**Kick-off memo: foot-mounted spindle motor for machine tools**

Machining plants that run and repair their own machines need an electric motor to drive a spindle by belt. A stopped spindle costs them more than a repair, so their own fitters must be able to do the work. We plan 2,000 motors a year, at a works cost under 2,400 dollars.

**Output**
- 310 N m continuous, from crawling speed to 575 rpm, then 18.5 kW up to 4,500 rpm, both ways
- 360 N m for 30 minutes
- Belt pull of 5.4 kN, downward, 10 mm from the shaft's tip
- Bearing rating life of 20,000 h at that pull and 1,500 rpm on average

**Interfaces**
- Shaft end 60 m6 by 140, open keyway 18 wide, 7 deep, 120 long; pulley end plate on three M6 on a 50 mm circle, with two 5 mm pins on a 36 mm circle
- Axis 180 mm above the base; four M12 foot bolts at 279 by 279 mm, the first pair 126 mm behind the shaft's shoulder
- Drive: 200 V three-phase, up to 150 A. Its cable has six conductors and earth, is 33 mm across and brings an M50 gland
- Auxiliary 200 V three-phase feed, 8 mm cable
- Feedback: 12-pin M23 plug, 256 sine and cosine periods a turn, and an overheat contact

**Limits**
- 950 mm long, 350 wide, 450 high, 300 kg; lifted by crane
- Air up to 40 °C, with coolant mist, and splashes at the shaft

**Repair**
- Bearings come out without cutting any part.
- Whatever clogs with dust comes off with the main supply still connected.

**Our works**

We build electric motors. The budget covers one large press tool. Our die casters run one aluminium alloy, A380, in walls up to about 7 mm.

**Design reasoning**

**Full torque at a crawl**

18.5 kW at 310 N m is 60 rad/s, about 570 rpm. From there the power has to hold up to 4,500 rpm, a speed range of nearly 8 to 1. That range settles the type of motor. With permanent magnets, a winding that makes 120 V at 575 rpm would make about 940 V at 4,500 rpm if the drive let go. Winding it for 200 V at the top would need several times the current at the bottom, and the drive stops at 150 A. A squirrel-cage induction motor loses its field when the drive does, and needs no magnets. I take four poles.

The rotor is 188.8 mm across and 310 long, a volume of 8.7 litres. 310 N m then needs a shear stress at its surface of 310 / (2 × 0.0087), about 18 kPa. That is reasonable with forced air, but not without it.

A fan on the motor's own shaft would turn at about a fifth of its proper speed or less just when the torque is highest. I therefore use a bought fan with its own motor, 2,800 rpm and 90 W, fed from the auxiliary supply. It needs 0.2 N m, or 59 W at the shaft. It sits in line behind the motor. On top of the body, which reaches 335 mm, even a fan lying flat in a housing 137 deep would come to 472 and pass the height limit, while there is length to spare.

**The stack is the frame**

A ribbed round frame inside 350 mm, with 10 mm of wall and 20 mm of fin, leaves a stator of 290 across. To keep the iron behind the slots, the bore would shrink from 190 to 174. Torque goes with the bore squared, so the stack would need about 60 mm more length, or 120 more sheets, plus the frame itself. The cost aim rules that out.

Instead the sheets are octagons, 310 across flats, and the stack is the body. The corners outside the magnetic path hold 40 air ducts between fins 2.5 mm wide. The coolant-laden air never meets the winding.

There are 620 stator sheets of 0.5 mm M400-50A. At 1.24 million a year they must be stamped, and the one press tool also makes the rotor sheet from the stator sheet's centre. A 5 mm steel plate closes each end. The stack is pressed on a mandrel and welded, then its joint faces and spigot seats are cut from the same mandrel, which keeps the 0.6 mm air gap even. Eight M10 tie bolts clamp it between two grey iron brackets. These are sand cast, because the chambers round the winding heads need cores, and the bearing seats are ground.

The foot bolts fall under the stack, not under the brackets. Toes cast on the brackets would reach up to 40 mm past the joint faces and stand in the cutter's way there. Two steel rails of 52 by 14 bridge the legs, held by four M8 screws each. A dowel in each front leg takes any side pull from the belt. The belt tries to lift the rear legs with 5.4 × 215 / 360 = 3.2 kN. That bends each rail at its bolt hole with 1.6 kN × 39.5 mm, or about 52 MPa, against 235 for S235.

**Cage and winding**

Copper bars brazed to rings would lose less power, but they need 80 joints a rotor, 160,000 a year. I cast bars and rings in one shot through the stack, in A380, since that is what our casters run. It conducts less than half as well as pure aluminium, so I make the bars large, 146 mm² each. Grooves core the rings out to suit the 7 mm limit. I estimate a cage loss near 1.5 kW at rated torque.

Each phase has 48 turns of 11 wires of 1.25 mm. 70 A over 13.5 mm² is 5.2 A/mm². The insulation is class H, and a thermostat on the rear winding head opens at 170 °C. All six ends come out, so the machine can switch between star and delta.

**The belt on the shaft**

The bearing centres are 424 mm apart and the belt pulls 183.5 mm ahead of the front one. The front bearing carries 5.4 × 607.5 / 424 = 7.7 kN, or about 8.1 with its share of the rotor's weight. The rear one carries up to 2.3 kN. A 6314 at the front, with a catalogue rating of about 104 kN, gives (104 / 8.1)³, about 2,100 million turns: 23,000 h at 1,500 rpm. A 6211 at the rear lasts far longer.

The front bearing locates the shaft. The rear one slides in its bore against a wave washer, which preloads both with 330 N and lets the hot shaft grow.

The shaft is turned from C45 and ground. Bending at the pulley's shoulder is 5,400 × 130 / 21,200 = 33 MPa. Even tripled for the sharp corner, that is about 100 MPa, and C45 of this size stands some 200 in rotation. Treated as a plain 80 mm bar, the shaft bows about 0.03 mm between the bearings, a twentieth of the air gap.

A round nut clamps the front bearing's inner ring, and a turned retainer with four screws holds the outer one. A collar shrunk on against the nut turns 0.4 mm clear of the bracket's bore, flings coolant off and keeps the nut from backing out. A rubbing seal would wear at 4,500 rpm and give the fitters one more part to change.

**Signals and cables**

A hobbed steel ring of 256 teeth sits at the shaft's rear end, with a bought magnetic pickup 0.15 mm away. At top speed it gives 19 kHz. A drawn steel cover on a foam gasket keeps the fan's air off both.

The terminal box goes on top of the rear bracket and overhangs the fan, so it adds no length. Box, lid and fan housing are die cast in A380 with walls of about 3 mm; 2,000 a year carries the dies. Each outside cable has its own entry: a plain hole for the M50 gland, shut by a rubber blank until then, an M16 gland and an M23 receptacle. The winding's leads are 16 mm², 4.4 A/mm² at 70 A, and rise through the box's neck to six M8 studs. A cast partition stands between them and the small board that passes on the pickup's signals. The fan's own cable plugs into an elbow socket on the box's underside and loops round to the back.

**Building it and opening it again**

The stator is stacked, welded, wound and impregnated. The rotor core is cast, ground in its bore and shrunk onto the shaft, then ground on its rim and balanced. The rear bearing, the front bracket with its bearing, the nut and the collar follow, and the rotor goes into the stator from the front. Then come the rear bracket, tie bolts, rails, sensor, box and fan.

To change the front bearing, the fitter takes off the fan, the terminal box, which hides two of the tie bolts' heads, then the sensor ring, tie bolts and rails. He draws the rotor out with the front bracket, pulls the collar by its two M5 threads, undoes the nut and draws the bracket off. Collar and sensor ring must be heated to go back on. The fan housing drops 20 mm and slides out sideways under the box. The main supply stays on its studs. If the fan's cable ran straight to its terminals, the lid would have to come off, with the fitter's hands next to 200 V. The cable therefore ends in a sealed M12 power plug, with three poles and earth, outside the box. He switches off the fan's feed and unscrews the plug, and the lid stays shut.

**Check against the memo**

- 310 N m and 18.5 kW to 4,500 rpm, both ways: to be tested. I estimate a pull-out power of 23 kW at top speed, which is a thin margin.
- 360 N m for 30 minutes, in air of 40 °C: to be tested in a heat run. I expect about 155 °C at the winding heads at rated torque. This is the price of the A380 cage, and the weakest point of the design. At 360 N m each winding takes 78 A instead of 70, so the heads would settle near 183 °C, and the thermostat would open first. How far they get in 30 minutes must be worked out before the run; if that is past 170 °C, the slots or bars must change.
- Current: 120 A rated and 135 A peak by calculation, under 150; to be tested.
- Belt pull: met, about 100 MPa in the shaft with its notch, against 200, and 52 MPa in the rails, against 235.
- Bearing life: met, 23,000 h by rating against 20,000. The grease runs hot, and its life is to be tested.
- Shaft end, feet and cable entries: met, with 60 m6 by 140, foot holes at 279 by 279 mm, the first pair 71 + 55 = 126 mm behind the shoulder, and entries for M50, the 8 mm cable and M23. The stack's sloping corner leaves only 41 mm above the rail at the middle of each foot hole, and less toward the inside, so the bolts must be short.
- Feedback: 256 periods met, one for each tooth, and the overheat contact by the thermostat, both on the 12-pin M23 receptacle; signal quality to be tested.
- Size: met, about 835 long with the fan's cable loop, 314 wide and 408 high, within 950, 350 and 450.
- Mass: met, about 250 kg of the 300 allowed. Plain M12 eyebolts of 220 kg each would carry it only on upright slings from a spreader. A plain two-leg sling could break them and drop the motor, so it has two M12 swivel eyes, each rated for 500 kg in any direction. With 120° between its legs, a sling pulls each eye with 250 kg. That puts about 5.2 kN on the thread, or 17 MPa in the iron round it. The rear eye turns 5 mm clear of the terminal box.
- Coolant at the shaft: to be tested, since the collar leaves an open gap. If any reaches the bearing, collar and bore must become a labyrinth.
- Coolant mist: kept off the winding, but the fan's motor runs in it, and its order names no protection class yet. It must name one that suits the mist.
- Repair: met for both bearings, though the terminal box and its supply must come off to reach them, and for the fan, which unplugs outside the box. The stack's air ducts can't come off; they are blown out in place with the fan removed. That misses the memo, and as the ducts are part of the stack, I know no cheap cure. I ask the buyer: is cleaning them in place enough?
- Works cost: not costed; parts, labour and tools must be added up against the 2,400 dollars before release. The single large press tool, the missing frame, the one-shot cage and the magnet-free rotor serve it.

**To do next**

Both points hold up the order for the press tool.

1. Get the buyer's answer on the ducts, since a no would change the sheets.
2. Work out how hot the winding heads get in 30 minutes at 360 N m, then do the heat run and the pull-out test on a motor with laser-cut sheets, since a failure could change the slots.

design.py (build123d, millimetres) builds the pieces and their assembly, and ends with product, the parts list, where each made piece names the folder of its shop programs. Its other words: bodies: what moves as one, the first standing still; joins: how the copies of a body hold; joints: a tree, each at 0 in the pose drawn; flexible: thin and springy; cables: drawn only; order: each copy with the way it comes from, and how far; show: about six seconds of the product at work; stands: false if it is held, hung or bolted down; mounted: what a wall, door or bench holds; set: formed after fitting; part_of: the larger machine; in_place: wound, tied or threaded where it sits; yearly: how many are made in a year; spec: the ratings, loads, sizes and flows of such a product; drives: what moves each axis; tools: tool points with their payload. Part 1 of 3:

FILE: design.py
"""Foot-mounted, fan-cooled AC spindle motor: 4-pole induction motor, 18.5 kW, 310 N m, 4500 rpm."""

import math
from functools import cache

from build123d import *


# Pieces on the shaft line have Z along it toward the fan and Y up. Stations count from the front flange's face.
SHAFT_HEIGHT = 180
HALF_WIDTH, CORNER_CUT, CORNER_R = 155, 46, 6
DRAFT, INNER_DRAFT = 1, 1.5
SLOPE = math.tan(math.radians(DRAFT))
STOCK = 2.5  # on cast faces that are machined
CHAMFER, EDGE_BREAK = 0.5, 0.3
PITCH = {3: 0.5, 4: 0.7, 5: 0.8, 6: 1, 8: 1.25, 10: 1.5, 12: 1.75}
CLEARANCE = {3: 3.4, 4: 4.5, 5: 5.5, 6: 6.6, 8: 9, 10: 11}
WASHER = {4: (4.3, 9, 0.8), 6: (6.4, 12, 1.6), 8: (8.4, 16, 1.6)}  # ISO 7089: bore, outside, thickness
SPRING_WASHER = {4: (4.1, 7, 1.2), 6: (6.1, 9.9, 1.6), 8: (8.1, 12.7, 2)}  # DIN 7980
TOOTHED_WASHER = {5: (5.3, 10, 0.6), 6: (6.4, 11, 0.7), 8: (8.4, 15, 0.8)}  # DIN 6798 A
NUT_FLATS, NUT_HEIGHT = 13, 6.8  # ISO 4032 M8
DOWEL_GRIP, DOWEL_PLAY, REAM_STOCK = 0.01, 0.05, 0.2  # m6 pins in H7 holes, as tight as grey iron bears; the bottoms of the holes keep them in
CORNERS = (45, 135, 225, 315)

# Stator: sheets and end plates are stacked on an expanding mandrel in the bore, pressed, and welded by eight seams along the flats.
# Joint faces, spigot seats and dowel holes are cut after that, from the same mandrel: 320 +-0.05 long, and true to the bore within 0.03
FLANGE, END_PLATE = 28, 5
SHEET, SHEETS = 0.5, 620
CORE_LENGTH = 310
CORE_START = FLANGE + END_PLATE
CORE_END = CORE_START + CORE_LENGTH
REAR_JOINT = CORE_END + END_PLATE
STATOR_BORE, AIR_GAP = 190, 0.6
SLOTS, SLOT_MOUTH = 48, 3
SLOT_TOP, SLOT_BOTTOM, SLOT_TOP_W, SLOT_BOTTOM_W = 97.5, 121, 6.2, 9.2
DUCT_WALL, DUCT_INNER, DUCT_EDGE = 7, 153, 72
DUCT_WEBS = dict.fromkeys(range(-12, 13, 3), 2.5)  # the stack's cooling fins, by angle from the diagonal: width
TIE_ASIDE, TIE_OUT, TIE_LENGTH, TIE_THREAD = 53, 143, 420, 20
SPIGOT_D, SPIGOT_HEIGHT, SPIGOT_PLAY = 284, 3, 0.08
JOINT_DOWEL, JOINT_DOWEL_D, JOINT_DOWEL_LENGTH, JOINT_DOWEL_DEPTH = (0, -148.5), 5, 10, 6  # reamed from one slot at both ends, so that the four soles lie in one plane
PHASE_TIERS = {"U": 125, "V": 113.5, "W": 102}  # radius of each phase's coil ends
TIER_WIDTH, COIL_STRAIGHT, COIL_CORNER, TIER_START, HEAD_LENGTH = 10.5, 8, 2.5, 19, 58

# Rotor: the cast core's bore is ground; its rim is ground on the shaft, between the centres of the bearing seats
ROTOR_D = STATOR_BORE - 2 * AIR_GAP
BARS, BAR_FOOT, BAR_HEAD, BAR_FOOT_W, BAR_HEAD_W = 40, 64, 93.6, 2.8, 7.4
RING_INNER, RING_OUTER, RING_HEIGHT = 48, 94, 14
RING_BASE, RING_GROOVES, RING_GROOVE_W = 6, (56, 66, 76, 86), 4  # grooves along the current's way core the end rings out to a die casting's wall
CAGE_GATES, CAGE_GATE_W, CAGE_GATE_H = 4, 16, 6  # stubs on the rear ring's rim, trimmed inside the rotor's diameter
PEGS, PEG_R, PEG_D, PEG_HEIGHT, PEG_HEAD_D, PEG_HEAD = 12, 61, 8, 8, 10, 1.9  # on each end ring, for balancing washers
WEIGHT_BORE, WEIGHT_D, WEIGHT_THICK = 8.4, 21, 4  # DIN 7349
CORE_KEY_W, CORE_KEY_H, CORE_KEY_LENGTH, CORE_KEY_DEPTH, CORE_KEY_FIT = 22, 14, 300, 9, 0.04  # DIN 6885 A in a P9 seat

# Shaft and bearings
NOSE = -66
SHAFT_END_D, SHAFT_END_LENGTH = 60.02, 140  # 60 m6 x 140, IEC 60072
PULLEY_SHOULDER = NOSE - 5  # a flush pulley turns 5 clear of the nose
SHAFT_TIP = PULLEY_SHOULDER - SHAFT_END_LENGTH
KEYWAY_W, KEYWAY_DEPTH, KEYWAY_LENGTH, KEYWAY_ANGLE = 18, 7, 120, 60  # for a DIN 6885 key 18 x 11
TIP_THREAD_R, TIP_THREAD_DEPTH, TIP_PIN_R, TIP_PIN_D, TIP_PIN_DEPTH = 25, 12, 18, 5, 10
CENTRE_HOLE_D = 8.5
FRONT_BEARING, REAR_BEARING = (70, 150, 35), (55, 100, 21)  # 6314 and 6211
FRONT_SEAT = -FRONT_BEARING[2]
REAR_SEAT = 396
CORE_FIT, COLLAR_FIT, RING_FIT = 0.07, 0.05, 0.05  # shrink fits
BEARING_FIT, REAR_SEAT_D = 0.02, REAR_BEARING[1] + 0.02  # m5 on the shaft; G6, in which the rear bearing slides
COLLAR_BORE, COLLAR_D, COLLAR_WIDTH = 68, 93.2, 6  # it sits at the root of the shaft's long shoulder, over which the nut's thread, 68.4 inside, passes
NUT_D, NUT_WIDTH, NUT_PITCH = 92, 9, 1.5  # M70 x 1.5
NUT_HOLE_R, NUT_HOLE_D, NUT_HOLE_DEPTH = 40.5, 4, 5  # for a tubular pin spanner, which passes the bracket's bore
NUT_FACE = FRONT_SEAT - NUT_WIDTH
RELIEF_D, RELIEF_START, RELIEF_WIDTH = 67.7, -36, 3
SHOULDER_D, CORE_BORE, REAR_SHOULDER_D, TAIL_D = 88, 80, 66, 50
WAVES, WAVE_GAP, WAVE_STRIP, WAVE_INNER, WAVE_OUTER = 6, 3, 0.6, 87, 99
HUB_FACE, HUB_D = 2, 186
RETAINER_THICK, RETAINER_BORE, RETAINER_SCREW_R, RETAINER_THREAD = 7, 89, 84, 15
RETAINER_FLANGE = HUB_FACE + 0.3  # stands off the hub, so that the screws squeeze the outer ring
RETAINER_BACK = RETAINER_FLANGE + RETAINER_THICK
OUTER_RING_LAND = 134

# Front bracket
NOSE_R, NOSE_ROOT_R, NOSE_EDGE = 143, 151, 4
RIBS, RIB_WIDTH, RIB_HEIGHT, RIB_INNER, RIB_OUTER = 24, 3.5, 3, 92, 135
RECESS_R, RECESS_DEPTH, LIP_R, LIP_DEPTH, SEAL_BORE, SEAL_MOUTH = 79, 10, 62, 4, 94, 96
PAD_WIDTH, PAD_OUT, PAD_STEP, PAD_EDGE = 84, 151.5, 5, 2.5
BOSS_R, BOSS_TIP = 13.3, -34
MOUTH_SIDE, MOUTH_TOP, MOUTH_RIB, MOUTH_SETBACK = 68, 81, {0: 7}, 10
MOUTH_WEBS = dict.fromkeys((-12, -6, 0, 6, 12), 4)
COWL, COWL_EDGE, COWL_RIBS = -26, 52, dict.fromkeys((-11, 0, 11), 4)
CHAMBER_R, NOSE_FLOOR = 136, -54
EYE_ASIDE, EYE_FRONT, EYE_REAR, EYE_BOSS_R, EYE_THREAD = 68, 8, 16, 15, 25
TOP_SEAT = 157  # eyebolts and terminal box
GREASE_ROOM = 4

# Feet: holes for M12, with the size and spacing of IEC 60072 frame 180L
FOOT_LENGTH, RAIL_WIDTH, RAIL_THICK, LEG_HEIGHT = 389, 52, 14, 82
FOOT_HOLE_D, FOOT_SPACING = 14.5, 279
# Each leg runs down to the base; a rail's end is let into its sole from the inner side, behind a skirt
SKIRT, SKIRT_END_R, SOLE_CORNER_R, SOLE_PLAY = 5, 2.5, 10.5, 0.5  # the play also lifts the skirts, so that the rails alone bear
LEG_SOLE, LEG_TOE = RAIL_THICK - SHAFT_HEIGHT, SOLE_PLAY - SHAFT_HEIGHT
RAIL_X = HALF_WIDTH - RAIL_WIDTH / 2
RAIL_SCREW_IN, RAIL_SCREW_GAP, RAIL_SINK_D, RAIL_SINK, RAIL_THREAD = SKIRT + SOLE_CORNER_R, 25, 15, 8.6, 17  # M8
RAIL_DOWEL_X = HALF_WIDTH - RAIL_SCREW_IN - RAIL_SCREW_GAP / 2
RAIL_DOWEL, RAIL_DOWEL_D, RAIL_DOWEL_LENGTH, RAIL_DOWEL_DEPTH = 19, 6, 14, 9  # takes the belt's side pull in each front leg

# Rear bracket: its sizes count from its joint face
REAR_LENGTH = 100
REAR_FACE = REAR_JOINT + REAR_LENGTH
REAR_PARTING = FOOT_LENGTH - REAR_JOINT
REAR_SWELL = 0.6  # the draft makes the parting this much wider than the stator
CUP_DEPTH, CUP_WALL, CUP_CHAMFER, REAR_HUB_D, REAR_HUB_FACE, TAIL_BORE = 78, 8, 20, 120, 44, 52
WAVE_SEAT = REAR_SEAT + REAR_BEARING[2] + WAVE_GAP - REAR_JOINT
BLOCK_HALF, BLOCK_INNER = 80, 128
TIE_SEAT, TIE_SINK_D = 84, 18
SIDE_PAD, SIDE_PAD_START, SIDE_PAD_HALF, SIDE_HOLE, SIDE_BOSS_R = 1.2, 33, 56, 14, 12
SENSOR_PAD, SENSOR_PAD_R, SENSOR_CABLE_R, SENSOR_CABLE_HOLE = 88, 100, 69, 14  # the pickup's plug passes through
LEAD_HOLE_W, LEAD_HOLE_LENGTH, LEAD_HOLE_DEPTH, LEAD_HOLE_STATION, LEAD_HOLE_R = 66, 23, 50, 68, 10
LEAD_WALL = 8  # iron between the lead opening and the cooling air
FAN_SCREW_R, FAN_THREAD, NECK_THREAD = 174, 14, 14

# Shaft sensor
TEETH, MODULE, RING_BORE, RING_WIDTH, PICKUP_GAP = 256, 0.4, 45, 10, 0.15
SENSOR_RING_D = MODULE * (TEETH + 2)
SENSOR_FACE = REAR_JOINT + SENSOR_PAD
RING_SEAT = SENSOR_FACE + 2
SHAFT_TAIL = RING_SEAT + RING_WIDTH + 1
PICKUP_CABLE_D, PICKUP_THICK, PICKUP_THREAD, PICKUP_SCREWS = 5, 12, 10, [(-13, 60), (13, 60)]
RING_PULL_R, RING_PULL_THREAD = 35, 5
COVER_SHEET, COVER_R, COVER_HEIGHT, COVER_BEND, COVER_FLANGE_R, COVER_SCREW_R, COVER_THREAD = 1, 76, 23, 4, 99, 93, 7
COVER_LAND, COVER_LAND_R, COVER_GASKET = 1.3, 87.5, 2  # the cover lands on iron, with its foam squeezed 35%
COVER_SEAT = SENSOR_PAD + COVER_LAND

# Fan
FAN_LENGTH, FAN_R, FAN_WALL, FAN_FLANGE = 137, 131, 3, 4
FAN_END = REAR_FACE + FAN_LENGTH
FAN_LIP_R, FAN_HUB_R, STRUT_WIDTH, STRUT_DEPTH = 119, 48, 10, 5
FAN_MOTOR_SCREW_R, GUARD_SCREW_R, GUARD_THREAD, GUARD_WIRE, GUARD_PITCH = 29, 117, 9, 3, 10
FAN_CABLE_D, FAN_CABLE_R, FAN_CABLE_HOLE = 8, 24, 12
IMPELLER_R, BLADES = 122, 7

# Terminal box: X across, Y toward the fan from its front wall, Z up from the underside of its neck
GASKET, GASKET_FREE = 2, 3  # cast collars round the screws stop on metal, with the foam squeezed 33%
NECK_COLLAR_R, LID_COLLAR_R = 6, 4.5
BOX_FRONT, BOX_BASE = 396, SHAFT_HEIGHT + TOP_SEAT + GASKET
BOX_HALF, BOX_LENGTH, BOX_WALL, BOX_CORNER_R, BOX_INNER_R = 100, 166, 3, 9, 11
CORNER_RIB_R, CORNER_RIB_INSET = 4, 3.5
BOX_RIM, BOX_SHELF, BOX_BOTTOM, BOX_STEP = 60, 14, -19, 64
BOX_FLOOR = BOX_BOTTOM + BOX_WALL
NOTCH_HALF, NOTCH_DEPTH = 66, 25
NECK_HALF, NECK_FRONT, NECK_BACK, NECK_FLANGE = 58, -1, 56, 5
SLOPE_HALF, SLOPE_FOOT, SLOPE_TOP = 34.5, 10.5, 39
NECK_SCREWS = [(-43, 7), (43, 7), (-20, 43), (20, 43)]  # the rear two
ENTRY_Y, ENTRY_Z, ENTRY_D, ENTRY_PAD, ENTRY_PAD_LENGTH = 107, 21, 62, 104.5, 96
# Each field cable has its own entry: a plain hole for an EN 60423 thread with a lock nut, in a wall with parallel faces
ENTRY_THREAD, ENTRY_PLAY, SUPPLY_CABLE_D = 50, 0.5, 33  # for the supply cable's M50 x 1.5 gland, which takes the blank's place
ENTRY_HOLE = ENTRY_THREAD + ENTRY_PLAY
FEED, FEED_THREAD = (50, 35), 16  # the fan's supply: Y and Z on the left wall, over the shelf
FEEDBACK, FEEDBACK_THREAD, FEEDBACK_LEAD_D = (137, 26), 20, 5  # the drive's feedback: on the left wall, behind the signal board
FITTING_SHANK, FITTING_NUT, FITTING_NUT_FLATS = 9, 4, {16: 20, 20: 24}
LID_SCREW_X, LID_SCREW_GAP, LID_BOSS_R, LID_BOSS_HEIGHT, LID_THREAD = 98.5, 163, 6, 18, 11
LID_WIDTH, LID_LENGTH, LID_HEIGHT, LID_TOP, LID_SKIRT = 216, 182, 12, 3, 2.5
POST_TOP = -6
BLOCK_X, BLOCK_Y, BLOCK_DEPTH, BLOCK_SCREW_X, BLOCK_HEIGHT, BLOCK_EAR = 12, 144, 30, 73, 12, 8
STUD_PITCH, STUD_LENGTH = 22, 28  # the first nut holds the winding's lug, the second the supply's above it
STUDS = [(k - 2.5) * STUD_PITCH for k in range(6)]
LUG_THICK, LUG_REACH = 2.5, 30
EARTH_STUD, EARTH_STUD_LENGTH, EARTH_STUD_DEPTH, EARTH_COLLAR_R = (37, 41), 50, 12, 7  # M8, through the neck's floor into the rear bracket, inboard of the tie bolt
EARTH, EARTH_TOP, EARTH_LUG_THICK, EARTH_LUG_REACH, EARTH_LUG_ANGLE = (50, 78), 0, 0.8, 18, 25  # the fan's own earth screw
PARTITION_X, PARTITION_END, PARTITION_THICK, PARTITION_TOP = -50.5, 109, 2, 16  # parts the signal board from the power leads, and ends 5 before their bare lugs
STRIP, STRIP_TOP, STRIP_SCREW_GAP, STRIP_PITCH, STRIP_EAR = (83, 36), 26, 44, 10, 5
GLAND, GLAND_HOLE, GLAND_DROP, GLAND_REACH = (80, 92), 16.3, 14, 32  # the fan's socket, in an elbow
FAN_LEADS_END, FAN_PLUG_THREAD, FAN_PLUG_D, FAN_PLUG_LENGTH = 22, 8, 20, 60  # M12 x 1
BOARD, BOARD_SIZE, BOARD_THICK, BOARD_CORNER_R = (-74, 97), (52, 40), 1.6, 2  # its length lies along Y
BOARD_HOLES = [(-21.5, -15.5), (21.5, -15.5), (-21.5, 15.5), (21.5, 15.5)]
SOCKET_PITCH, SOCKET_HEIGHT = 2.5, 7
SOCKETS = {"Pickup": (4, (-7, -15)), "Thermal": (2, (9, -15)), "Drive": (7, (-7.5, 15))}  # poles, place


def polar(radius, angle):
    return radius * math.cos(math.radians(angle)), radius * math.sin(math.radians(angle))


TIE_BOLTS = [p for a in (-TIE_ASIDE, TIE_ASIDE) for o in (-TIE_OUT, TIE_OUT) for p in ((a, o), (o, a))]
RAIL_SCREWS = [side * RAIL_DOWEL_X + k * RAIL_SCREW_GAP / 2 for side in (-1, 1) for k in (-1, 1)]
RETAINER_SCREWS = [polar(RETAINER_SCREW_R, a) for a in CORNERS]
COVER_SCREWS = [polar(COVER_SCREW_R, a) for a in CORNERS]
FAN_SCREWS = [polar(FAN_SCREW_R, a) for a in CORNERS]
FAN_MOTOR_SCREWS = [polar(FAN_MOTOR_SCREW_R, a) for a in CORNERS]
GUARD_SCREWS = [polar(GUARD_SCREW_R, a) for a in CORNERS]
RING_PULLS = [(side * RING_PULL_R, 0) for side in (-1, 1)]
NUT_HOLES = [polar(NUT_HOLE_R, a) for a in CORNERS]
TIP_THREADS = [polar(TIP_THREAD_R, a) for a in (30, 150, 270)]
TIP_PINS = [(-TIP_PIN_R, 0), (TIP_PIN_R, 0)]
LID_SCREWS = [(i * LID_SCREW_X, j * LID_SCREW_GAP / 2) for i in (-1, 1) for j in (-1, 1)]
BOX_LID_SCREWS = [(x, BOX_LENGTH / 2 + y) for x, y in LID_SCREWS]
BLOCK_SCREWS = [(BLOCK_X + side * BLOCK_SCREW_X, BLOCK_Y) for side in (-1, 1)]
STRIP_SCREWS = [(STRIP[0], STRIP[1] + side * STRIP_SCREW_GAP / 2) for side in (-1, 1)]
BOARD_SCREWS = [(BOARD[0] - y, BOARD[1] + x) for x, y in BOARD_HOLES]
# Holes through the neck's floor: place, thread, collar
NECK_HOLES = [*[(p, 6, NECK_COLLAR_R) for p in NECK_SCREWS], (EARTH_STUD, 8, EARTH_COLLAR_R)]
# Posts on the box's floor and shelf: places, thread, its depth, top
BOX_POSTS = [(BLOCK_SCREWS, 5, 10, POST_TOP + 2), (STRIP_SCREWS, 3, 7.5, STRIP_TOP), (BOARD_SCREWS, 3, 7.5, POST_TOP), ([EARTH], 6, 13, EARTH_TOP)]
BOX_THREADS = [(BOX_LID_SCREWS, 5, LID_THREAD, BOX_RIM), *BOX_POSTS]

UP = (Align.CENTER, Align.CENTER, Align.MIN)
DOWN = (Align.CENTER, Align.CENTER, Align.MAX)


def forward(z):
    """The sketch plane at that station which faces the shaft end."""
    return Plane((0, 0, z), x_dir=(-1, 0, 0), z_dir=(0, 0, -1))


def rearward(z):
    return Plane.XY.offset(z)


downward = forward  # on pieces that have Z up


def outline(points):
    """A polygon through (x, y) or (x, y, corner radius)."""
    with BuildSketch() as sketch:
        Polygon(*[p[:2] for p in points], align=None)
        for x, y, radius in (p for p in points if len(p) == 3):
            fillet(sketch.vertices().sort_by_distance((x, y, 0))[0], radius)
    return sketch.sketch


def section(points):
    """Half a section through (radius, station), to revolve about Z."""
    return Plane.XZ * outline(points)


def octagon(inset=0.0):
    """The body's outline, drawn in by inset."""
    with BuildSketch() as sketch:
        Rectangle(2 * (HALF_WIDTH - inset), 2 * (HALF_WIDTH - inset))
        chamfer(sketch.vertices(), CORNER_CUT - inset * (2 - math.sqrt(2)))
        fillet(sketch.vertices(), max(CORNER_R - inset, 3))
    return sketch.sketch


def drilled_hole(d, depth):
    """A blind hole down from z = 0 with the drill's point."""
    with BuildPart() as hole:
        revolve(section([(0, 0), (d / 2, 0), (d / 2, -depth), (0, -depth - 0.18 * d)]), Axis.Z)
    return hole.part


def tapped_hole(d, depth):
    """A blind thread down from z = 0; the tap drill goes two pitches deeper."""
    with BuildPart() as hole:
        add(drilled_hole(d - PITCH[d], depth + 2 * PITCH[d]))
        Cylinder(d / 2, depth, align=DOWN)
    return hole.part


def countersink(d):
    """The chamfer at the mouth of a hole of that size, down from z = 0."""
    with BuildPart() as sink:
        revolve(section([(0, 1), (d / 2 + CHAMFER + 1, 1), (0, -d / 2 - CHAMFER)]), Axis.Z)
    return sink.part


def reamed_hole(d, depth):
    """A blind hole for a dowel, down from z = 0."""
    with BuildPart() as hole:
        add(drilled_hole(drill_for(d), depth + 1))
        Cylinder(d / 2, depth, align=DOWN)
    return hole.part


def drill_for(reamed):
    return round(reamed - REAM_STOCK, 1)


def air_corners(inner, side, top, ribs, rounding=0.0):
    """The cooling passages of all four corners: outside the radius inner, beyond x = top and y = side, parted by ribs."""
    with BuildSketch() as sketch:
        add(octagon(DUCT_WALL))
        Circle(inner, mode=Mode.SUBTRACT)
        Rectangle(2 * top, 2 * HALF_WIDTH, mode=Mode.SUBTRACT)
        Rectangle(2 * HALF_WIDTH, 2 * side, mode=Mode.SUBTRACT)
        for angle, width in ribs.items():
            with PolarLocations(HALF_WIDTH, 4, 45 + angle):
                Rectangle(HALF_WIDTH, width, mode=Mode.SUBTRACT)
        if rounding:
            offset(amount=-rounding)
            offset(amount=rounding)
    return sketch.sketch


def sharp_corners(sketch):
    def sharp(vertex):
        a, b = (e.tangent_at(0 if (e @ 0 - Vector(vertex)).length < 1e-4 else 1) for e in sketch.edges() if any(vertex.is_same(v) for v in e.vertices()))
        return abs(a.dot(b)) < 0.95

    return [v for v in sketch.vertices() if sharp(v)]


def legs(inset=0.0):
    """Both legs as cast, with stock on their soles."""
    with BuildSketch() as sketch:
        with Locations(*[(side * (RAIL_X - inset), LEG_TOE - STOCK) for side in (-1, 1)]):
            RectangleRounded(RAIL_WIDTH, LEG_HEIGHT, 2, align=(Align.CENTER, Align.MIN))
    return sketch.sketch


def on_top(x, height, z):
    return Plane((x, height, z), x_dir=(1, 0, 0), z_dir=(0, 1, 0))


def on_sole(x, z):
    return Plane((x, LEG_SOLE, z), x_dir=(1, 0, 0), z_dir=(0, -1, 0))


def spigot_cut():
    """What is milled off a bracket's joint face (z = 0) round its spigot."""
    r, reach = (SPIGOT_D - SPIGOT_PLAY) / 2, 2 * HALF_WIDTH
    return section([(r, 0), (reach, 0), (reach, 10), (CHAMBER_R - 5, 10), (CHAMBER_R - 5, SPIGOT_HEIGHT), (r - CHAMFER, SPIGOT_HEIGHT), (r, SPIGOT_HEIGHT - CHAMFER)])


# ---------------------------------------------------------------- brackets and feet

FRONT_PARTING = FLANGE + SPIGOT_HEIGHT + 2


@cache
def front_casting():
    with BuildPart() as part:
        # Octagonal flange with both legs
        with BuildSketch(forward(FRONT_PARTING)):
            add(octagon())
            add(legs())
        extrude(amount=FRONT_PARTING, taper=DRAFT)
        with PolarLocations(PAD_OUT, 4):
            Box(10, PAD_WIDTH, 2 * PAD_STEP, align=(Align.MIN, Align.CENTER, Align.CENTER), mode=Mode.SUBTRACT)
        # Cowls round the lower air mouths
        with BuildSketch(forward(FRONT_PARTING)):
            add(octagon())
            with Locations(*[(side * (COWL_EDGE + HALF_WIDTH / 2), -COWL_EDGE - HALF_WIDTH / 2) for side in (-1, 1)]):
                Rectangle(HALF_WIDTH, HALF_WIDTH, mode=Mode.INTERSECT)
        extrude(amount=FRONT_PARTING - COWL, taper=DRAFT)
        # Nose with its four pads
        revolve(section([(0, NOSE), (NOSE_R, NOSE, NOSE_EDGE), (NOSE_ROOT_R, 0), (NOSE_ROOT_R, PAD_STEP), (0, PAD_STEP)]), Axis.Z)
        with PolarLocations(0, 2, 0, 180):
            add(nose_pads())
        # Domed bosses for the tie bolts, upright ones for the eyebolts
        with Locations(*TIE_BOLTS):
            add(tie_boss())
        with BuildSketch(forward(PAD_STEP)):
            with PolarLocations(TIE_OUT, 4):
                Rectangle(2 * (PAD_OUT - TIE_OUT) - 1, 2 * TIE_ASIDE)
        extrude(amount=PAD_STEP - BOSS_TIP - 5, taper=DRAFT)
        add(eye_bosses(EYE_FRONT, FRONT_PARTING, 40))
        # Ribbed face, and the recess and lip round the shaft
        with BuildSketch(rearward(NOSE)) as pockets:
            Circle(RIB_OUTER)
            Circle(RIB_INNER, mode=Mode.SUBTRACT)
            with PolarLocations(RIB_OUTER, RIBS):
                Rectangle(RIB_OUTER, RIB_WIDTH, mode=Mode.SUBTRACT)
            fillet(pockets.vertices(), 2)
        extrude(amount=RIB_HEIGHT, taper=10, mode=Mode.SUBTRACT)
        floor, lip, cored = NOSE + RECESS_DEPTH, NOSE + LIP_DEPTH, SEAL_BORE / 2 - STOCK - 1
        revolve(section([(0, NOSE), (RECESS_R, NOSE), (RECESS_R - 1, floor, 3), (LIP_R + 1, floor, 2), (LIP_R, lip, 1.5), (SEAL_MOUTH / 2, lip), (cored + 1, lip + SEAL_MOUTH / 2 - cored - 1), (cored, FRONT_SEAT + STOCK), (0, FRONT_SEAT + STOCK)]), Axis.Z, mode=Mode.SUBTRACT)
        # Room for the winding head round the bearing hub, with eight ribs
        hub, bore = HUB_FACE + STOCK, FRONT_BEARING[1] / 2 - STOCK
        revolve(section([(0, FRONT_SEAT + STOCK), (bore - 1, FRONT_SEAT + STOCK, 3), (bore, hub), (HUB_D / 2 - 0.5, hub), (HUB_D / 2 + 1, NOSE_FLOOR, 6), (CHAMBER_R - 3, NOSE_FLOOR, 8), (CHAMBER_R, FRONT_PARTING), (0, FRONT_PARTING)]), Axis.Z, mode=Mode.SUBTRACT)
        with BuildSketch(rearward(NOSE_FLOOR - 1)):
            with PolarLocations((HUB_D / 2 + CHAMBER_R) / 2 - 1, 8):
                Rectangle(CHAMBER_R - HUB_D / 2 + 4, 8)
        extrude(amount=18, taper=INNER_DRAFT)
        # Air mouths: one rib at the face and four set back above, three ribs below
        for ribs, rounding, depth in ((MOUTH_RIB, 3, MOUTH_SETBACK), (MOUTH_WEBS | MOUTH_RIB, 3.2, FRONT_PARTING)):
            upper = [f for f in air_corners(DUCT_INNER - 1, MOUTH_SIDE, MOUTH_TOP, ribs, rounding).faces() if f.center().Y > 0]
            extrude(upper, depth, taper=DRAFT, mode=Mode.SUBTRACT)
        lower = [rearward(COWL) * f for f in air_corners(NOSE_ROOT_R - 2, MOUTH_SIDE, MOUTH_SIDE, COWL_RIBS, 4).faces() if f.center().Y < 0]
        extrude(lower, FRONT_PARTING - COWL, taper=DRAFT, mode=Mode.SUBTRACT)
    return part.part


def nose_pads():
    """Two opposite pads, rounded toward the nose's face."""
    with BuildPart() as part:
        with BuildSketch(forward(PAD_STEP)):
            RectangleRounded(PAD_WIDTH, 2 * PAD_OUT + 0.4, 4)
        extrude(amount=PAD_STEP - NOSE, taper=DRAFT)
        fillet(part.edges().group_by(Axis.Z)[0], PAD_EDGE)
    return part.part


def tie_boss():
    with BuildPart() as part:
        revolve(section([(0, BOSS_TIP), (BOSS_R - 1.2, BOSS_TIP, 10), (BOSS_R, FRONT_PARTING), (0, FRONT_PARTING)]), Axis.Z)
    return part.part


def eye_bosses(station, parting, depth):
    """Both upright bosses for eyebolts, which run back to the parting."""
    with BuildPart() as part:
        for side in (-1, 1):
            with BuildSketch(on_top(side * EYE_ASIDE, TOP_SEAT + STOCK, station)):
                Circle(EYE_BOSS_R)
                Trapezoid(2 * EYE_BOSS_R + 1, parting - station, 90 - DRAFT, align=(Align.CENTER, Align.MAX))
            extrude(amount=-depth)
    return part.part


def sole_cut():
    """What is milled off a bracket's legs, whose outer end is z = 0: the stock under the skirts, and the seats for the rails."""
    wall, beside, past = HALF_WIDTH - SKIRT, HALF_WIDTH + 10, FLANGE + 10
    half = [(wall, SKIRT, SOLE_CORNER_R), (wall, FLANGE, SKIRT_END_R), (beside, FLANGE), (beside, past)]
    with BuildPart() as part:
        with Locations(on_sole(0, 0).offset(LEG_SOLE - LEG_TOE)):
            Box(3 * HALF_WIDTH, 200, 10, align=UP)
        extrude(on_sole(0, 0) * outline([*half, *[(-x, *rest) for x, *rest in half[::-1]]]), RAIL_THICK)
    return part.part


def make_front_bracket():
    with BuildPart() as part:
        add(front_casting())
        revolve(Pos(0, 0, FLANGE) * spigot_cut(), Axis.Z, mode=Mode.SUBTRACT)
        # Hub face, bearing seat (150 H6), grease room and the collar's bore
        seat, room = FRONT_BEARING[1] / 2, FRONT_SEAT - GREASE_ROOM
        revolve(section([(0, NOSE), (SEAL_BORE / 2, NOSE), (SEAL_BORE / 2, room), (OUTER_RING_LAND / 2, room), (OUTER_RING_LAND / 2, FRONT_SEAT), (seat, FRONT_SEAT), (seat, HUB_FACE - CHAMFER), (seat + CHAMFER, HUB_FACE), (HUB_D / 2 + 5, HUB_FACE), (HUB_D / 2 + 5, FLANGE), (0, FLANGE)]), Axis.Z, mode=Mode.SUBTRACT)
        with Locations(rearward(HUB_FACE)), Locations(*RETAINER_SCREWS):
            add(tapped_hole(6, RETAINER_THREAD), mode=Mode.SUBTRACT)
        with Locations(rearward(FLANGE)), Locations(*TIE_BOLTS):
            add(tapped_hole(10, TIE_THREAD), mode=Mode.SUBTRACT)
        with Locations(rearward(FLANGE)), Locations(JOINT_DOWEL):
            add(reamed_hole(JOINT_DOWEL_D, JOINT_DOWEL_DEPTH), mode=Mode.SUBTRACT)
        with Locations(on_top(0, TOP_SEAT, 0)):
            Box(2 * HALF_WIDTH, 100, 10, align=UP, mode=Mode.SUBTRACT)
        with Locations(*[on_top(side * EYE_ASIDE, TOP_SEAT, EYE_FRONT) for side in (-1, 1)]):
            add(tapped_hole(12, EYE_THREAD), mode=Mode.SUBTRACT)
            add(countersink(12), mode=Mode.SUBTRACT)
        add(sole_cut(), mode=Mode.SUBTRACT)
        with Locations(*[on_sole(x, RAIL_SCREW_IN) for x in RAIL_SCREWS]):
            add(tapped_hole(8, RAIL_THREAD), mode=Mode.SUBTRACT)
        with Locations(*[on_sole(side * RAIL_DOWEL_X, RAIL_DOWEL) for side in (-1, 1)]):
            add(reamed_hole(RAIL_DOWEL_D, RAIL_DOWEL_DEPTH), mode=Mode.SUBTRACT)
    return part.part


REAR_RAW = (-SPIGOT_HEIGHT - 2, REAR_LENGTH + STOCK)
SIDE_SEAT = HALF_WIDTH + REAR_SWELL + SIDE_PAD
SIDE_MOUTH = SIDE_SEAT - (REAR_PARTING - SIDE_HOLE) * SLOPE
*REAR_NECK_SCREWS, REAR_EARTH_STUD = [(-x, BOX_FRONT + y - REAR_JOINT) for x, y in (*NECK_SCREWS, EARTH_STUD)]  # the bracket's X runs against the box's


def rear_prism(inset):
    """The octagon with draft both ways from the parting."""
    with BuildPart() as part:
        extrude(forward(REAR_PARTING) * octagon(inset), REAR_PARTING - REAR_RAW[0], taper=DRAFT)
        extrude(rearward(REAR_PARTING) * octagon(inset), REAR_RAW[1] - REAR_PARTING, taper=DRAFT)
    return part.part


def side_pads():
    """The raised plate and the boss for a side eyebolt on each flank."""
    with BuildPart() as part:
        with BuildSketch(Plane.YZ):
            with Locations((0, SIDE_PAD_START)):
                Rectangle(2 * SIDE_PAD_HALF, REAR_LENGTH, align=(Align.CENTER, Align.MIN))
            with Locations((EYE_ASIDE, SIDE_HOLE + REAR_LENGTH / 2)):
                SlotCenterToCenter(REAR_LENGTH, 2 * SIDE_BOSS_R + 0.4, rotation=90)
        extrude(amount=2 * HALF_WIDTH, both=True)
        add(rear_prism(-REAR_SWELL - SIDE_PAD), mode=Mode.INTERSECT)
    return part.part


@cache
def rear_outside():
    with BuildPart() as part:
        add(rear_prism(-REAR_SWELL))
        add(side_pads())
        extrude(forward(REAR_PARTING) * legs(-REAR_SWELL), FLANGE, taper=DRAFT)
        add(eye_bosses(EYE_REAR, REAR_PARTING, 10))
        # Seat for the terminal box
        with BuildSketch(rearward(REAR_PARTING)):
            with Locations((0, TOP_SEAT + STOCK + 0.5)):
                Rectangle(2 * NECK_HALF + 4, 15, align=(Align.CENTER, Align.MAX))
        extrude(amount=REAR_RAW[1] - REAR_PARTING, taper=DRAFT)
    return part.part


def rear_air_room():
    """The cooling air's way from the fan round the inner cup to the corners."""
    back, rim = CUP_DEPTH + CUP_WALL, CHAMBER_R + CUP_WALL
    with BuildPart() as part:
        with BuildSketch(forward(REAR_RAW[1])) as room:
            add(octagon(DUCT_WALL - 1.5))
            with PolarLocations(BLOCK_INNER, 4):
                Rectangle(40, 2 * BLOCK_HALF, align=(Align.MIN, Align.CENTER), mode=Mode.SUBTRACT)
            with PolarLocations(FAN_SCREW_R + 10, 4, 45):
                SlotCenterToCenter(20, 13, mode=Mode.SUBTRACT)
            fillet(sharp_corners(room.sketch_local), 5)
        extrude(amount=REAR_RAW[1] - REAR_RAW[0], taper=DRAFT)
        revolve(section([(0, REAR_RAW[0]), (DUCT_INNER - 2, REAR_RAW[0]), (rim, back - CUP_CHAMFER - 5, 20), (rim - CUP_CHAMFER - 5, back, 20), (SENSOR_PAD_R + 1, back), (SENSOR_PAD_R, COVER_SEAT + STOCK), (0, COVER_SEAT + STOCK)]), Axis.Z, mode=Mode.SUBTRACT)
        # A closed duct round the lead opening, from the cup up to the top block
        with BuildSketch(rearward(LEAD_HOLE_STATION - LEAD_HOLE_LENGTH / 2)):
            with Locations((0, BLOCK_INNER + 10)):
                Rectangle(LEAD_HOLE_W + 2 * LEAD_WALL, BLOCK_INNER + 15 - SENSOR_PAD_R, align=(Align.CENTER, Align.MAX))
        extrude(amount=LEAD_HOLE_LENGTH + LEAD_WALL, taper=INNER_DRAFT, mode=Mode.SUBTRACT)
    return part.part


def rear_chamber():
    """Room for the winding head round the bearing hub, and the cored bores."""
    hub, bore, tail = REAR_HUB_FACE - STOCK, REAR_BEARING[1] / 2 - STOCK, TAIL_BORE / 2 - STOCK
    with BuildPart() as part:
        revolve(section([(0, REAR_RAW[0]), (CHAMBER_R, REAR_RAW[0]), (CHAMBER_R - 1.5, CUP_DEPTH - CUP_CHAMFER, 12), (CHAMBER_R - 1.5 - CUP_CHAMFER, CUP_DEPTH, 12), (REAR_HUB_D / 2 + 1, CUP_DEPTH, 3), (REAR_HUB_D / 2, hub), (bore, hub), (bore - 1, WAVE_SEAT - STOCK, 3), (tail, WAVE_SEAT - STOCK), (tail - 0.5, REAR_LENGTH), (0, REAR_LENGTH)]), Axis.Z)
    return part.part


@cache
def rear_casting():
    with BuildPart() as part:
        add(rear_outside())
        add(rear_air_room(), mode=Mode.SUBTRACT)
        add(rear_chamber(), mode=Mode.SUBTRACT)
    return part.part


def make_rear_bracket():
    with BuildPart() as part:
        add(rear_casting())
        revolve(forward(0) * spigot_cut(), Axis.Z, mode=Mode.SUBTRACT)
        # Hub face, sliding bearing seat, the shaft's way out, sensor pad with the cover's land, rear face
        seat = REAR_SEAT_D / 2
        revolve(section([(0, 0), (REAR_HUB_D / 2 + 5, 0), (REAR_HUB_D / 2 + 5, REAR_HUB_FACE), (seat + CHAMFER, REAR_HUB_FACE), (seat, REAR_HUB_FACE + CHAMFER), (seat, WAVE_SEAT), (TAIL_BORE / 2, WAVE_SEAT), (TAIL_BORE / 2, SENSOR_PAD), (COVER_LAND_R, SENSOR_PAD), (COVER_LAND_R, COVER_SEAT), (SENSOR_PAD_R + 5, COVER_SEAT), (SENSOR_PAD_R + 5, REAR_LENGTH), (2 * HALF_WIDTH, REAR_LENGTH), (2 * HALF_WIDTH, REAR_LENGTH + 10), (0, REAR_LENGTH + 10)]), Axis.Z, mode=Mode.SUBTRACT)
        with Locations(rearward(REAR_LENGTH)):
            with Locations(*TIE_BOLTS):
                CounterBoreHole(CLEARANCE[10] / 2, TIE_SINK_D / 2, REAR_LENGTH - TIE_SEAT)
            with Locations(*FAN_SCREWS):
                add(tapped_hole(6, FAN_THREAD), mode=Mode.SUBTRACT)
        with Locations(forward(0)), Locations(JOINT_DOWEL):
            add(reamed_hole(JOINT_DOWEL_D, JOINT_DOWEL_DEPTH), mode=Mode.SUBTRACT)
        with Locations(rearward(COVER_SEAT)), Locations(*COVER_SCREWS):
            add(tapped_hole(4, COVER_THREAD), mode=Mode.SUBTRACT)
        with Locations(rearward(SENSOR_PAD)):
            with Locations(*PICKUP_SCREWS):
                add(tapped_hole(4, PICKUP_THREAD), mode=Mode.SUBTRACT)
            with Locations((0, SENSOR_CABLE_R)):
                Hole(SENSOR_CABLE_HOLE / 2, 20)
        # Top: seats for the box and the eyebolts, the lead opening, and the earth stud's thread
        with Locations(on_top(0, TOP_SEAT, REAR_LENGTH / 2)):
            Box(2 * HALF_WIDTH, 2 * REAR_LENGTH, 10, align=UP, mode=Mode.SUBTRACT)
        with BuildSketch(on_top(0, TOP_SEAT, LEAD_HOLE_STATION)):
            RectangleRounded(LEAD_HOLE_W, LEAD_HOLE_LENGTH, LEAD_HOLE_R)
        extrude(amount=-LEAD_HOLE_DEPTH, mode=Mode.SUBTRACT)
        with Locations(*[on_top(x, TOP_SEAT, z) for x, z in REAR_NECK_SCREWS]):
            add(tapped_hole(6, NECK_THREAD), mode=Mode.SUBTRACT)
        with Locations(on_top(REAR_EARTH_STUD[0], TOP_SEAT, REAR_EARTH_STUD[1])):
            add(tapped_hole(8, NECK_THREAD), mode=Mode.SUBTRACT)
        with Locations(*[on_top(side * EYE_ASIDE, TOP_SEAT, EYE_REAR) for side in (-1, 1)]):
            add(tapped_hole(12, EYE_THREAD), mode=Mode.SUBTRACT)
            add(countersink(12), mode=Mode.SUBTRACT)
        with Locations(*[Plane((side * SIDE_MOUTH, EYE_ASIDE, SIDE_HOLE), z_dir=(side, 0, 0)) for side in (-1, 1)]):
            add(tapped_hole(12, EYE_THREAD), mode=Mode.SUBTRACT)
            add(countersink(12), mode=Mode.SUBTRACT)
        with Locations(forward(REAR_PARTING)):
            add(sole_cut(), mode=Mode.SUBTRACT)
        with Locations(*[on_sole(x, REAR_PARTING - RAIL_SCREW_IN) for x in RAIL_SCREWS]):
            add(tapped_hole(8, RAIL_THREAD), mode=Mode.SUBTRACT)
    return part.part


TIE_D, TIE_HEAD_D, TIE_HEAD, TIE_KEY, TIE_SOCKET, TIE_THREAD_LENGTH = 10, 16, 10, 8, 6, 26


def make_tie_bolt():
    """A rod with an upset socket head and an M10 thread."""
    with BuildPart() as part:
        Cylinder(TIE_D / 2, TIE_LENGTH, align=DOWN)
        Cylinder(TIE_HEAD_D / 2, TIE_HEAD, align=UP)
        with BuildSketch(rearward(TIE_HEAD)):
            RegularPolygon(TIE_KEY / 2, 6, major_radius=False)
        extrude(amount=-TIE_SOCKET, mode=Mode.SUBTRACT)
        with Locations(rearward(TIE_HEAD)):
            add(drilled_hole(TIE_KEY - 0.1, TIE_SOCKET + 0.5), mode=Mode.SUBTRACT)
    return part.part


RAIL_FOOT_HOLES = [(FOOT_SPACING / 2 - RAIL_X, k * FOOT_SPACING / 2) for k in (-1, 1)]
RAIL_DOWEL_HOLES = [(RAIL_DOWEL_X - RAIL_X, k * (FOOT_LENGTH / 2 - RAIL_DOWEL)) for k in (-1, 1)]  # at both ends, so that one rail serves both sides
RAIL_DOWEL_SINK = RAIL_DOWEL_LENGTH - RAIL_DOWEL_DEPTH + 0.5
RAIL_SCREW_HOLES = [(x - RAIL_X, k * (FOOT_LENGTH / 2 - RAIL_SCREW_IN)) for x in RAIL_SCREWS if x > 0 for k in (-1, 1)]
RAIL_END, RAIL_SHOULDER, TONGUE_SIDE = FOOT_LENGTH / 2 - SKIRT - SOLE_PLAY, FOOT_LENGTH / 2 - FLANGE - SOLE_PLAY, RAIL_WIDTH / 2 - SKIRT - SOLE_PLAY
TONGUE_R, TONGUE_ROOT_R = SOLE_CORNER_R - SOLE_PLAY, SKIRT_END_R + SOLE_PLAY


def make_foot_rail():
    """A flat bar, flush with the legs on its +X side, with a tongue at each end."""
    half = [(RAIL_WIDTH / 2, RAIL_SHOULDER), (TONGUE_SIDE, RAIL_SHOULDER, TONGUE_ROOT_R), (TONGUE_SIDE, RAIL_END, TONGUE_R), (-RAIL_WIDTH / 2, RAIL_END)]
    with BuildPart() as part:
        extrude(outline([*half, *[(x, -y, *r) for x, y, *r in half[::-1]]]), RAIL_THICK)
        with Locations(*RAIL_FOOT_HOLES):
            Hole(FOOT_HOLE_D / 2)
        with Locations(*RAIL_SCREW_HOLES), Locations(downward(0)):
            CounterBoreHole(CLEARANCE[8] / 2, RAIL_SINK_D / 2, RAIL_SINK)
        with Locations(rearward(RAIL_THICK)), Locations(*RAIL_DOWEL_HOLES):
            add(reamed_hole(RAIL_DOWEL_D + DOWEL_PLAY, RAIL_DOWEL_SINK), mode=Mode.SUBTRACT)
    return part.part


# ---------------------------------------------------------------- stator

def stator_slot(mouth=True):
    """One slot along +X, with its round bottom."""
    half = [(SLOT_TOP, SLOT_TOP_W / 2), (SLOT_BOTTOM, SLOT_BOTTOM_W / 2, 3)]
    if mouth:
        half = [(STATOR_BORE / 2 - 1, SLOT_MOUTH / 2), (SLOT_TOP - 1.2, SLOT_MOUTH / 2), *half]
    return [*[(x, -y, *r) for x, y, *r in half], *half[::-1]]


def stator_ducts():
    return air_corners(DUCT_INNER, DUCT_EDGE, DUCT_EDGE, DUCT_WEBS)


def make_stator_lamination():
    with BuildPart() as part:
        with BuildSketch():
            add(octagon())
            Circle(STATOR_BORE / 2, mode=Mode.SUBTRACT)
            with PolarLocations(0, SLOTS, 180 / SLOTS):
                add(outline(stator_slot()), mode=Mode.SUBTRACT)
            add(stator_ducts(), mode=Mode.SUBTRACT)
            with Locations(*TIE_BOLTS):
                Circle(CLEARANCE[10] / 2, mode=Mode.SUBTRACT)
        extrude(amount=SHEET)
    return part.part

def make_stator_end_plate():
    """z = 0 lies on the stack."""
    with BuildPart() as part:
        with BuildSketch():
            add(octagon())
            Circle(SPIGOT_D / 2, mode=Mode.SUBTRACT)
            add(air_corners(DUCT_INNER, DUCT_EDGE, DUCT_EDGE, MOUTH_RIB, 2.5), mode=Mode.SUBTRACT)
            with Locations(*TIE_BOLTS):
                Circle(CLEARANCE[10] / 2, mode=Mode.SUBTRACT)
            with Locations(JOINT_DOWEL):
                Circle((JOINT_DOWEL_D + DOWEL_PLAY) / 2, mode=Mode.SUBTRACT)
        extrude(amount=END_PLATE)
    return part.part


def make_winding(phase):
    """One phase of the single-layer winding: four belts of four slots, joined at each end by four coil groups."""
    step, radius = 360 / SLOTS, PHASE_TIERS[phase]
    first = 15 + 60 * "UVW".index(phase)
    inner, outer = radius - TIER_WIDTH / 2, radius + TIER_WIDTH / 2
    with BuildPart() as head:
        knuckle = [(SLOT_TOP - 0.5, COIL_STRAIGHT), (SLOT_BOTTOM + 0.5, COIL_STRAIGHT), (max(SLOT_BOTTOM + 0.5, outer - 1), TIER_START - 3), (outer - 1, TIER_START - 0.5), (outer - 1, TIER_START + 12), (inner + 1, TIER_START + 12), (inner + 1, TIER_START - 0.5), (SLOT_TOP - 0.5, COIL_STRAIGHT + 3)]
        low, high = TIER_START + COIL_CORNER, HEAD_LENGTH - COIL_CORNER
        coil = [(inner, low), (inner + COIL_CORNER, TIER_START), (outer - COIL_CORNER, TIER_START), (outer, low), (outer, high), (outer - COIL_CORNER, HEAD_LENGTH), (inner + COIL_CORNER, HEAD_LENGTH), (inner, high)]
        for belt in range(first, first + 360, 90):
            revolve(Rot(0, 0, belt - 14) * section(knuckle), Axis.Z, 28)
            revolve(Rot(0, 0, belt + 1) * section(coil), Axis.Z, 88)
    with BuildPart() as part:
        with BuildSketch():
            for k in range(4):
                with PolarLocations(0, 4, first + (k - 1.5) * step):
                    add(outline(stator_slot(mouth=False)))
        extrude(amount=CORE_LENGTH / 2 + COIL_STRAIGHT, both=True)
        add(Pos(0, 0, CORE_LENGTH / 2) * head.part)
        add(mirror(Pos(0, 0, CORE_LENGTH / 2) * head.part, Plane.XY, mode=Mode.PRIVATE))
    return part.part


def make_thermal_switch():
    with BuildPart() as part:
        Box(8, 18, 4, align=UP)
        fillet(part.edges().filter_by(Axis.Z), 2)
    return part.part


# ---------------------------------------------------------------- rotor

def rotor_slot():
    """One closed, pear-shaped slot along +X."""
    return [(BAR_FOOT, -BAR_FOOT_W / 2, 1.2), (BAR_HEAD, -BAR_HEAD_W / 2, 3), (BAR_HEAD, BAR_HEAD_W / 2, 3), (BAR_FOOT, BAR_FOOT_W / 2, 1.2)]


CORE_KEYWAY_W, CORE_KEYWAY_TOP = CORE_KEY_W + 0.06, CORE_BORE / 2 + CORE_KEY_H - CORE_KEY_DEPTH + 0.4


def rotor_section():
    with BuildSketch() as sketch:
        Circle(ROTOR_D / 2)
        Circle(CORE_BORE / 2, mode=Mode.SUBTRACT)
        Rectangle(CORE_KEYWAY_W, CORE_KEYWAY_TOP, align=(Align.CENTER, Align.MIN), mode=Mode.SUBTRACT)
        with PolarLocations(0, BARS):
            add(outline(rotor_slot()), mode=Mode.SUBTRACT)
    return sketch.sketch


def make_rotor_lamination():
    with BuildPart() as part:
        extrude(rotor_section(), SHEET)
    return part.part


RING_FACE = CORE_LENGTH / 2 + RING_HEIGHT
# The ground rotor is balanced in two planes to grade G2.5; each gets the washers that it needs, here one at each end beside the keyway
WEIGHT_SEATS = [Plane((0, PEG_R, side * RING_FACE), z_dir=(0, 0, side)).location for side in (-1, 1)]


@cache
def cage_casting():
    """Bars and end rings with their balancing pegs, pressure die cast in one through the stack."""
    foot, half = CORE_LENGTH / 2, RING_GROOVE_W / 2
    with BuildPart() as part:
        revolve(section([(RING_INNER, foot), (RING_OUTER, foot), (RING_OUTER - 0.4, RING_FACE), (RING_INNER + 0.6, RING_FACE)]), Axis.Z)
        for r in RING_GROOVES:  # the die leaves R 1 in their roots
            revolve(section([(r - half + 0.25, foot + RING_BASE), (r + half - 0.25, foot + RING_BASE), (r + half + 0.25, RING_FACE), (r - half - 0.25, RING_FACE)]), Axis.Z, mode=Mode.SUBTRACT)
        with Locations(rearward(foot + RING_BASE)), PolarLocations(PEG_R, PEGS, 90):
            Cone(PEG_D / 2 + 0.3, PEG_D / 2 - 0.3, RING_HEIGHT - RING_BASE + PEG_HEIGHT, align=UP)
        mirror(about=Plane.XY)
        with BuildSketch(rearward(foot)):
            with PolarLocations(RING_OUTER + 0.05, CAGE_GATES):
                Rectangle(3, CAGE_GATE_W, align=(Align.MAX, Align.CENTER))
        extrude(amount=CAGE_GATE_H)
        with BuildSketch():
            with PolarLocations(0, BARS):
                add(outline(rotor_slot()))
        extrude(amount=CORE_LENGTH / 2, both=True)
    return part.part


def make_rotor_cage():
    """As balanced: a peg at each end is riveted over its washer."""
    with BuildPart() as part:
        add(cage_casting())
        with Locations(*WEIGHT_SEATS):
            Cylinder(PEG_D, PEG_HEIGHT, align=UP, mode=Mode.SUBTRACT)
            Cylinder(WEIGHT_BORE / 2, WEIGHT_THICK, align=UP)
            with Locations((0, 0, WEIGHT_THICK)):
                Cylinder(PEG_HEAD_D / 2, PEG_HEAD, align=UP)
    return part.part


def make_balancing_washer():
    with BuildPart() as part:
        Cylinder(WEIGHT_D / 2, WEIGHT_THICK, align=UP)
        Hole(WEIGHT_BORE / 2)
    return part.part


# The shaft from its tip: diameter, and the station where that step ends
SHAFT_STEPS = [
    (SHAFT_END_D, PULLEY_SHOULDER),
    (COLLAR_BORE + COLLAR_FIT, NUT_FACE),  # the long shoulder, against which the pulley stops
    (FRONT_BEARING[0], RELIEF_START),  # M70 x 1.5
    (FRONT_BEARING[0] + BEARING_FIT, 0),
    (SHOULDER_D, CORE_START),
    (CORE_BORE + CORE_FIT, CORE_END + 5),
    (REAR_SHOULDER_D, REAR_SEAT),
    (REAR_BEARING[0] + BEARING_FIT, REAR_SEAT + REAR_BEARING[2] + 1),
    (TAIL_D, RING_SEAT),
    (RING_BORE + RING_FIT, SHAFT_TAIL),
]


def shaft_profile():
    """(radius, station) from tip to tail, with a lead-in on every step."""
    points, start, before = [], SHAFT_TIP, 0
    for (d, end), (after, _) in zip(SHAFT_STEPS, [*SHAFT_STEPS[1:], (0, 0)]):
        points += [(d / 2 - 1, start)] if d - before > 3 else []
        points += [(d / 2, start + 1 if d > before else start)]
        points += [(d / 2, end - 1), (d / 2 - 1, end)] if d - after > 1 else [(d / 2, end)]
        start, before = end, d
    return points


def make_shaft():
    with BuildPart() as part:
        revolve(section([(0, SHAFT_TIP), *shaft_profile(), (0, SHAFT_TAIL)]), Axis.Z)
        revolve(section([(RELIEF_D / 2, RELIEF_START), (SHOULDER_D / 2, RELIEF_START), (SHOULDER_D / 2, RELIEF_START + RELIEF_WIDTH), (RELIEF_D / 2, RELIEF_START + RELIEF_WIDTH)]), Axis.Z, mode=Mode.SUBTRACT)
        # Open keyway for the pulley, closed one for the core
        with BuildSketch(on_top(0, SHAFT_END_D / 2 - KEYWAY_DEPTH, SHAFT_TIP)):
            SlotOverall(2 * KEYWAY_LENGTH, KEYWAY_W, rotation=90)
        extrude(amount=2 * KEYWAY_DEPTH, mode=Mode.SUBTRACT)
        with BuildSketch(on_top(0, CORE_BORE / 2 - CORE_KEY_DEPTH, CORE_START + CORE_LENGTH / 2)):
            SlotOverall(CORE_KEY_LENGTH, CORE_KEY_W - CORE_KEY_FIT, rotation=90)
        extrude(amount=2 * CORE_KEY_DEPTH, mode=Mode.SUBTRACT)
        # Centre holes, threads for the pulley's end plate, and its two pin holes
        with Locations(forward(SHAFT_TIP), rearward(SHAFT_TAIL)):
            Cone(0, CENTRE_HOLE_D / 2, CENTRE_HOLE_D / 2 * math.sqrt(3), align=DOWN, mode=Mode.SUBTRACT)
        with Locations(forward(SHAFT_TIP)):
            with Locations(*TIP_THREADS):
                add(tapped_hole(6, TIP_THREAD_DEPTH), mode=Mode.SUBTRACT)
                add(countersink(6), mode=Mode.SUBTRACT)
            with Locations(*TIP_PINS):
                add(drilled_hole(TIP_PIN_D, TIP_PIN_DEPTH), mode=Mode.SUBTRACT)
                add(countersink(TIP_PIN_D), mode=Mode.SUBTRACT)
    return part.part


def make_core_key():
    with BuildPart() as part:
        with BuildSketch(Plane.XZ):
            SlotOverall(CORE_KEY_LENGTH, CORE_KEY_W, rotation=90)
        extrude(amount=-CORE_KEY_H)
    return part.part


COLLAR_GROOVE_W, COLLAR_GROOVE_DEPTH = 2, 2
COLLAR_PULL_R = 39.5
COLLAR_PULLS = [(0, side * COLLAR_PULL_R) for side in (-1, 1)]


def make_shaft_collar():
    """Plain flinger with a drip groove, the floor of the recess round the shaft; z = 0 lies against the nut, which it keeps from backing off."""
    with BuildPart() as part:
        Cylinder(COLLAR_D / 2, COLLAR_WIDTH, align=DOWN)
        Hole(COLLAR_BORE / 2)
        chamfer(part.edges().filter_by(GeomType.CIRCLE), CHAMFER)
        with BuildSketch(Plane.XZ):
            with Locations((COLLAR_D / 2, -COLLAR_WIDTH / 2)):
                Rectangle(2 * COLLAR_GROOVE_DEPTH, COLLAR_GROOVE_W)
        revolve(axis=Axis.Z, mode=Mode.SUBTRACT)
        # Threads for a puller, to change the front bearing; the nut's face shuts them
        with Locations(*COLLAR_PULLS):
            Hole(RING_PULL_THREAD / 2)
    return part.part


RETAINER_PILOT = FRONT_BEARING[1] - 0.1


def make_bearing_retainer():
    """Clamps the front bearing's outer ring; z = 0 lies on that ring."""
    flange, back = RETAINER_FLANGE, RETAINER_BACK
    with BuildPart() as part:
        revolve(section([(RETAINER_BORE / 2, flange), (OUTER_RING_LAND / 2, flange), (OUTER_RING_LAND / 2, 0), (RETAINER_PILOT / 2 - CHAMFER, 0), (RETAINER_PILOT / 2, CHAMFER), (RETAINER_PILOT / 2, flange), (HUB_D / 2, flange), (HUB_D / 2, back - CHAMFER), (HUB_D / 2 - CHAMFER, back), (RETAINER_BORE / 2 + CHAMFER, back), (RETAINER_BORE / 2, back - CHAMFER)]), Axis.Z)
        with Locations(rearward(back)), Locations(*RETAINER_SCREWS):
            Hole(CLEARANCE[6] / 2)
    return part.part


def make_bearing_ring(size, outer):
    """Outer ring with both shields, or inner ring with balls and cage, of a deep-groove bearing."""
    bore, d, width = size
    pitch, ball = (bore + d) / 4, 0.15 * (d - bore)
    low, high = pitch - 0.6 * ball, pitch + 0.6 * ball
    with BuildPart() as part:
        if outer:
            shield = [(high, 1), (low + 0.3, 1), (low + 0.3, 1.6), (high, 1.6)]
            far_shield = [(r, width - z) for r, z in shield[::-1]]
            revolve(section([(d / 2, width, 1.5), (d / 2, 0, 1.5), (high, 0), *shield, *far_shield, (high, width)]), Axis.Z)
        else:
            revolve(section([(bore / 2, 0, 1.5), (low, 0), (low, width), (bore / 2, width, 1.5)]), Axis.Z)
        with Locations((0, 0, width / 2)):
            Torus(pitch, ball + 0.01 if outer else ball - 0.3, mode=Mode.SUBTRACT)
            if not outer:
                Torus(pitch, 1.5)
                with PolarLocations(pitch, 8, 22.5):
                    Sphere(ball)
    return part.part


def make_lock_nut():
    """Round nut with four holes in its face; z = 0 is that face."""
    with BuildPart() as part:
        Cylinder(NUT_D / 2, NUT_WIDTH, align=UP)
        chamfer(part.edges().filter_by(GeomType.CIRCLE), CHAMFER)
        Hole(FRONT_BEARING[0] / 2)
        with Locations(forward(0)), Locations(*NUT_HOLES):
            add(drilled_hole(NUT_HOLE_D, NUT_HOLE_DEPTH), mode=Mode.SUBTRACT)
    return part.part


def make_wave_washer():
    """Drawn as fitted, 0.2 into each face that it presses."""
    height = WAVE_GAP + 0.4 - WAVE_STRIP
    with BuildLine() as rims:
        for d in (WAVE_INNER, WAVE_OUTER):
            Spline([(*polar(d / 2, a), height * (1 - math.cos(math.radians(WAVES * a))) / 2 - 0.2) for a in range(0, 360, 10)], periodic=True)
    with BuildPart() as part:
        add(Solid.extrude(Face.make_surface_from_curves(*rims.edges()), (0, 0, WAVE_STRIP)))
    return part.part


# ---------------------------------------------------------------- shaft sensor

def make_sensor_ring():
    pitch_r, quarter = MODULE * TEETH / 2, math.pi * MODULE / 4
    flank = [(pitch_r + h, math.degrees((quarter - h * math.tan(math.radians(20))) / pitch_r)) for h in (-1.25 * MODULE, MODULE)]
    tooth = [*[(r, -a) for r, a in flank], *flank[::-1]]
    with BuildPart() as part:
        with BuildSketch():
            Polygon(*[polar(r, a + 360 * k / TEETH) for k in range(TEETH) for r, a in tooth], align=None)
            Circle(RING_BORE / 2, mode=Mode.SUBTRACT)
        extrude(amount=RING_WIDTH)
        chamfer(part.edges().filter_by(GeomType.CIRCLE), CHAMFER)
        # Threads for a puller
        with Locations(*RING_PULLS):
            Hole(RING_PULL_THREAD / 2)
    return part.part
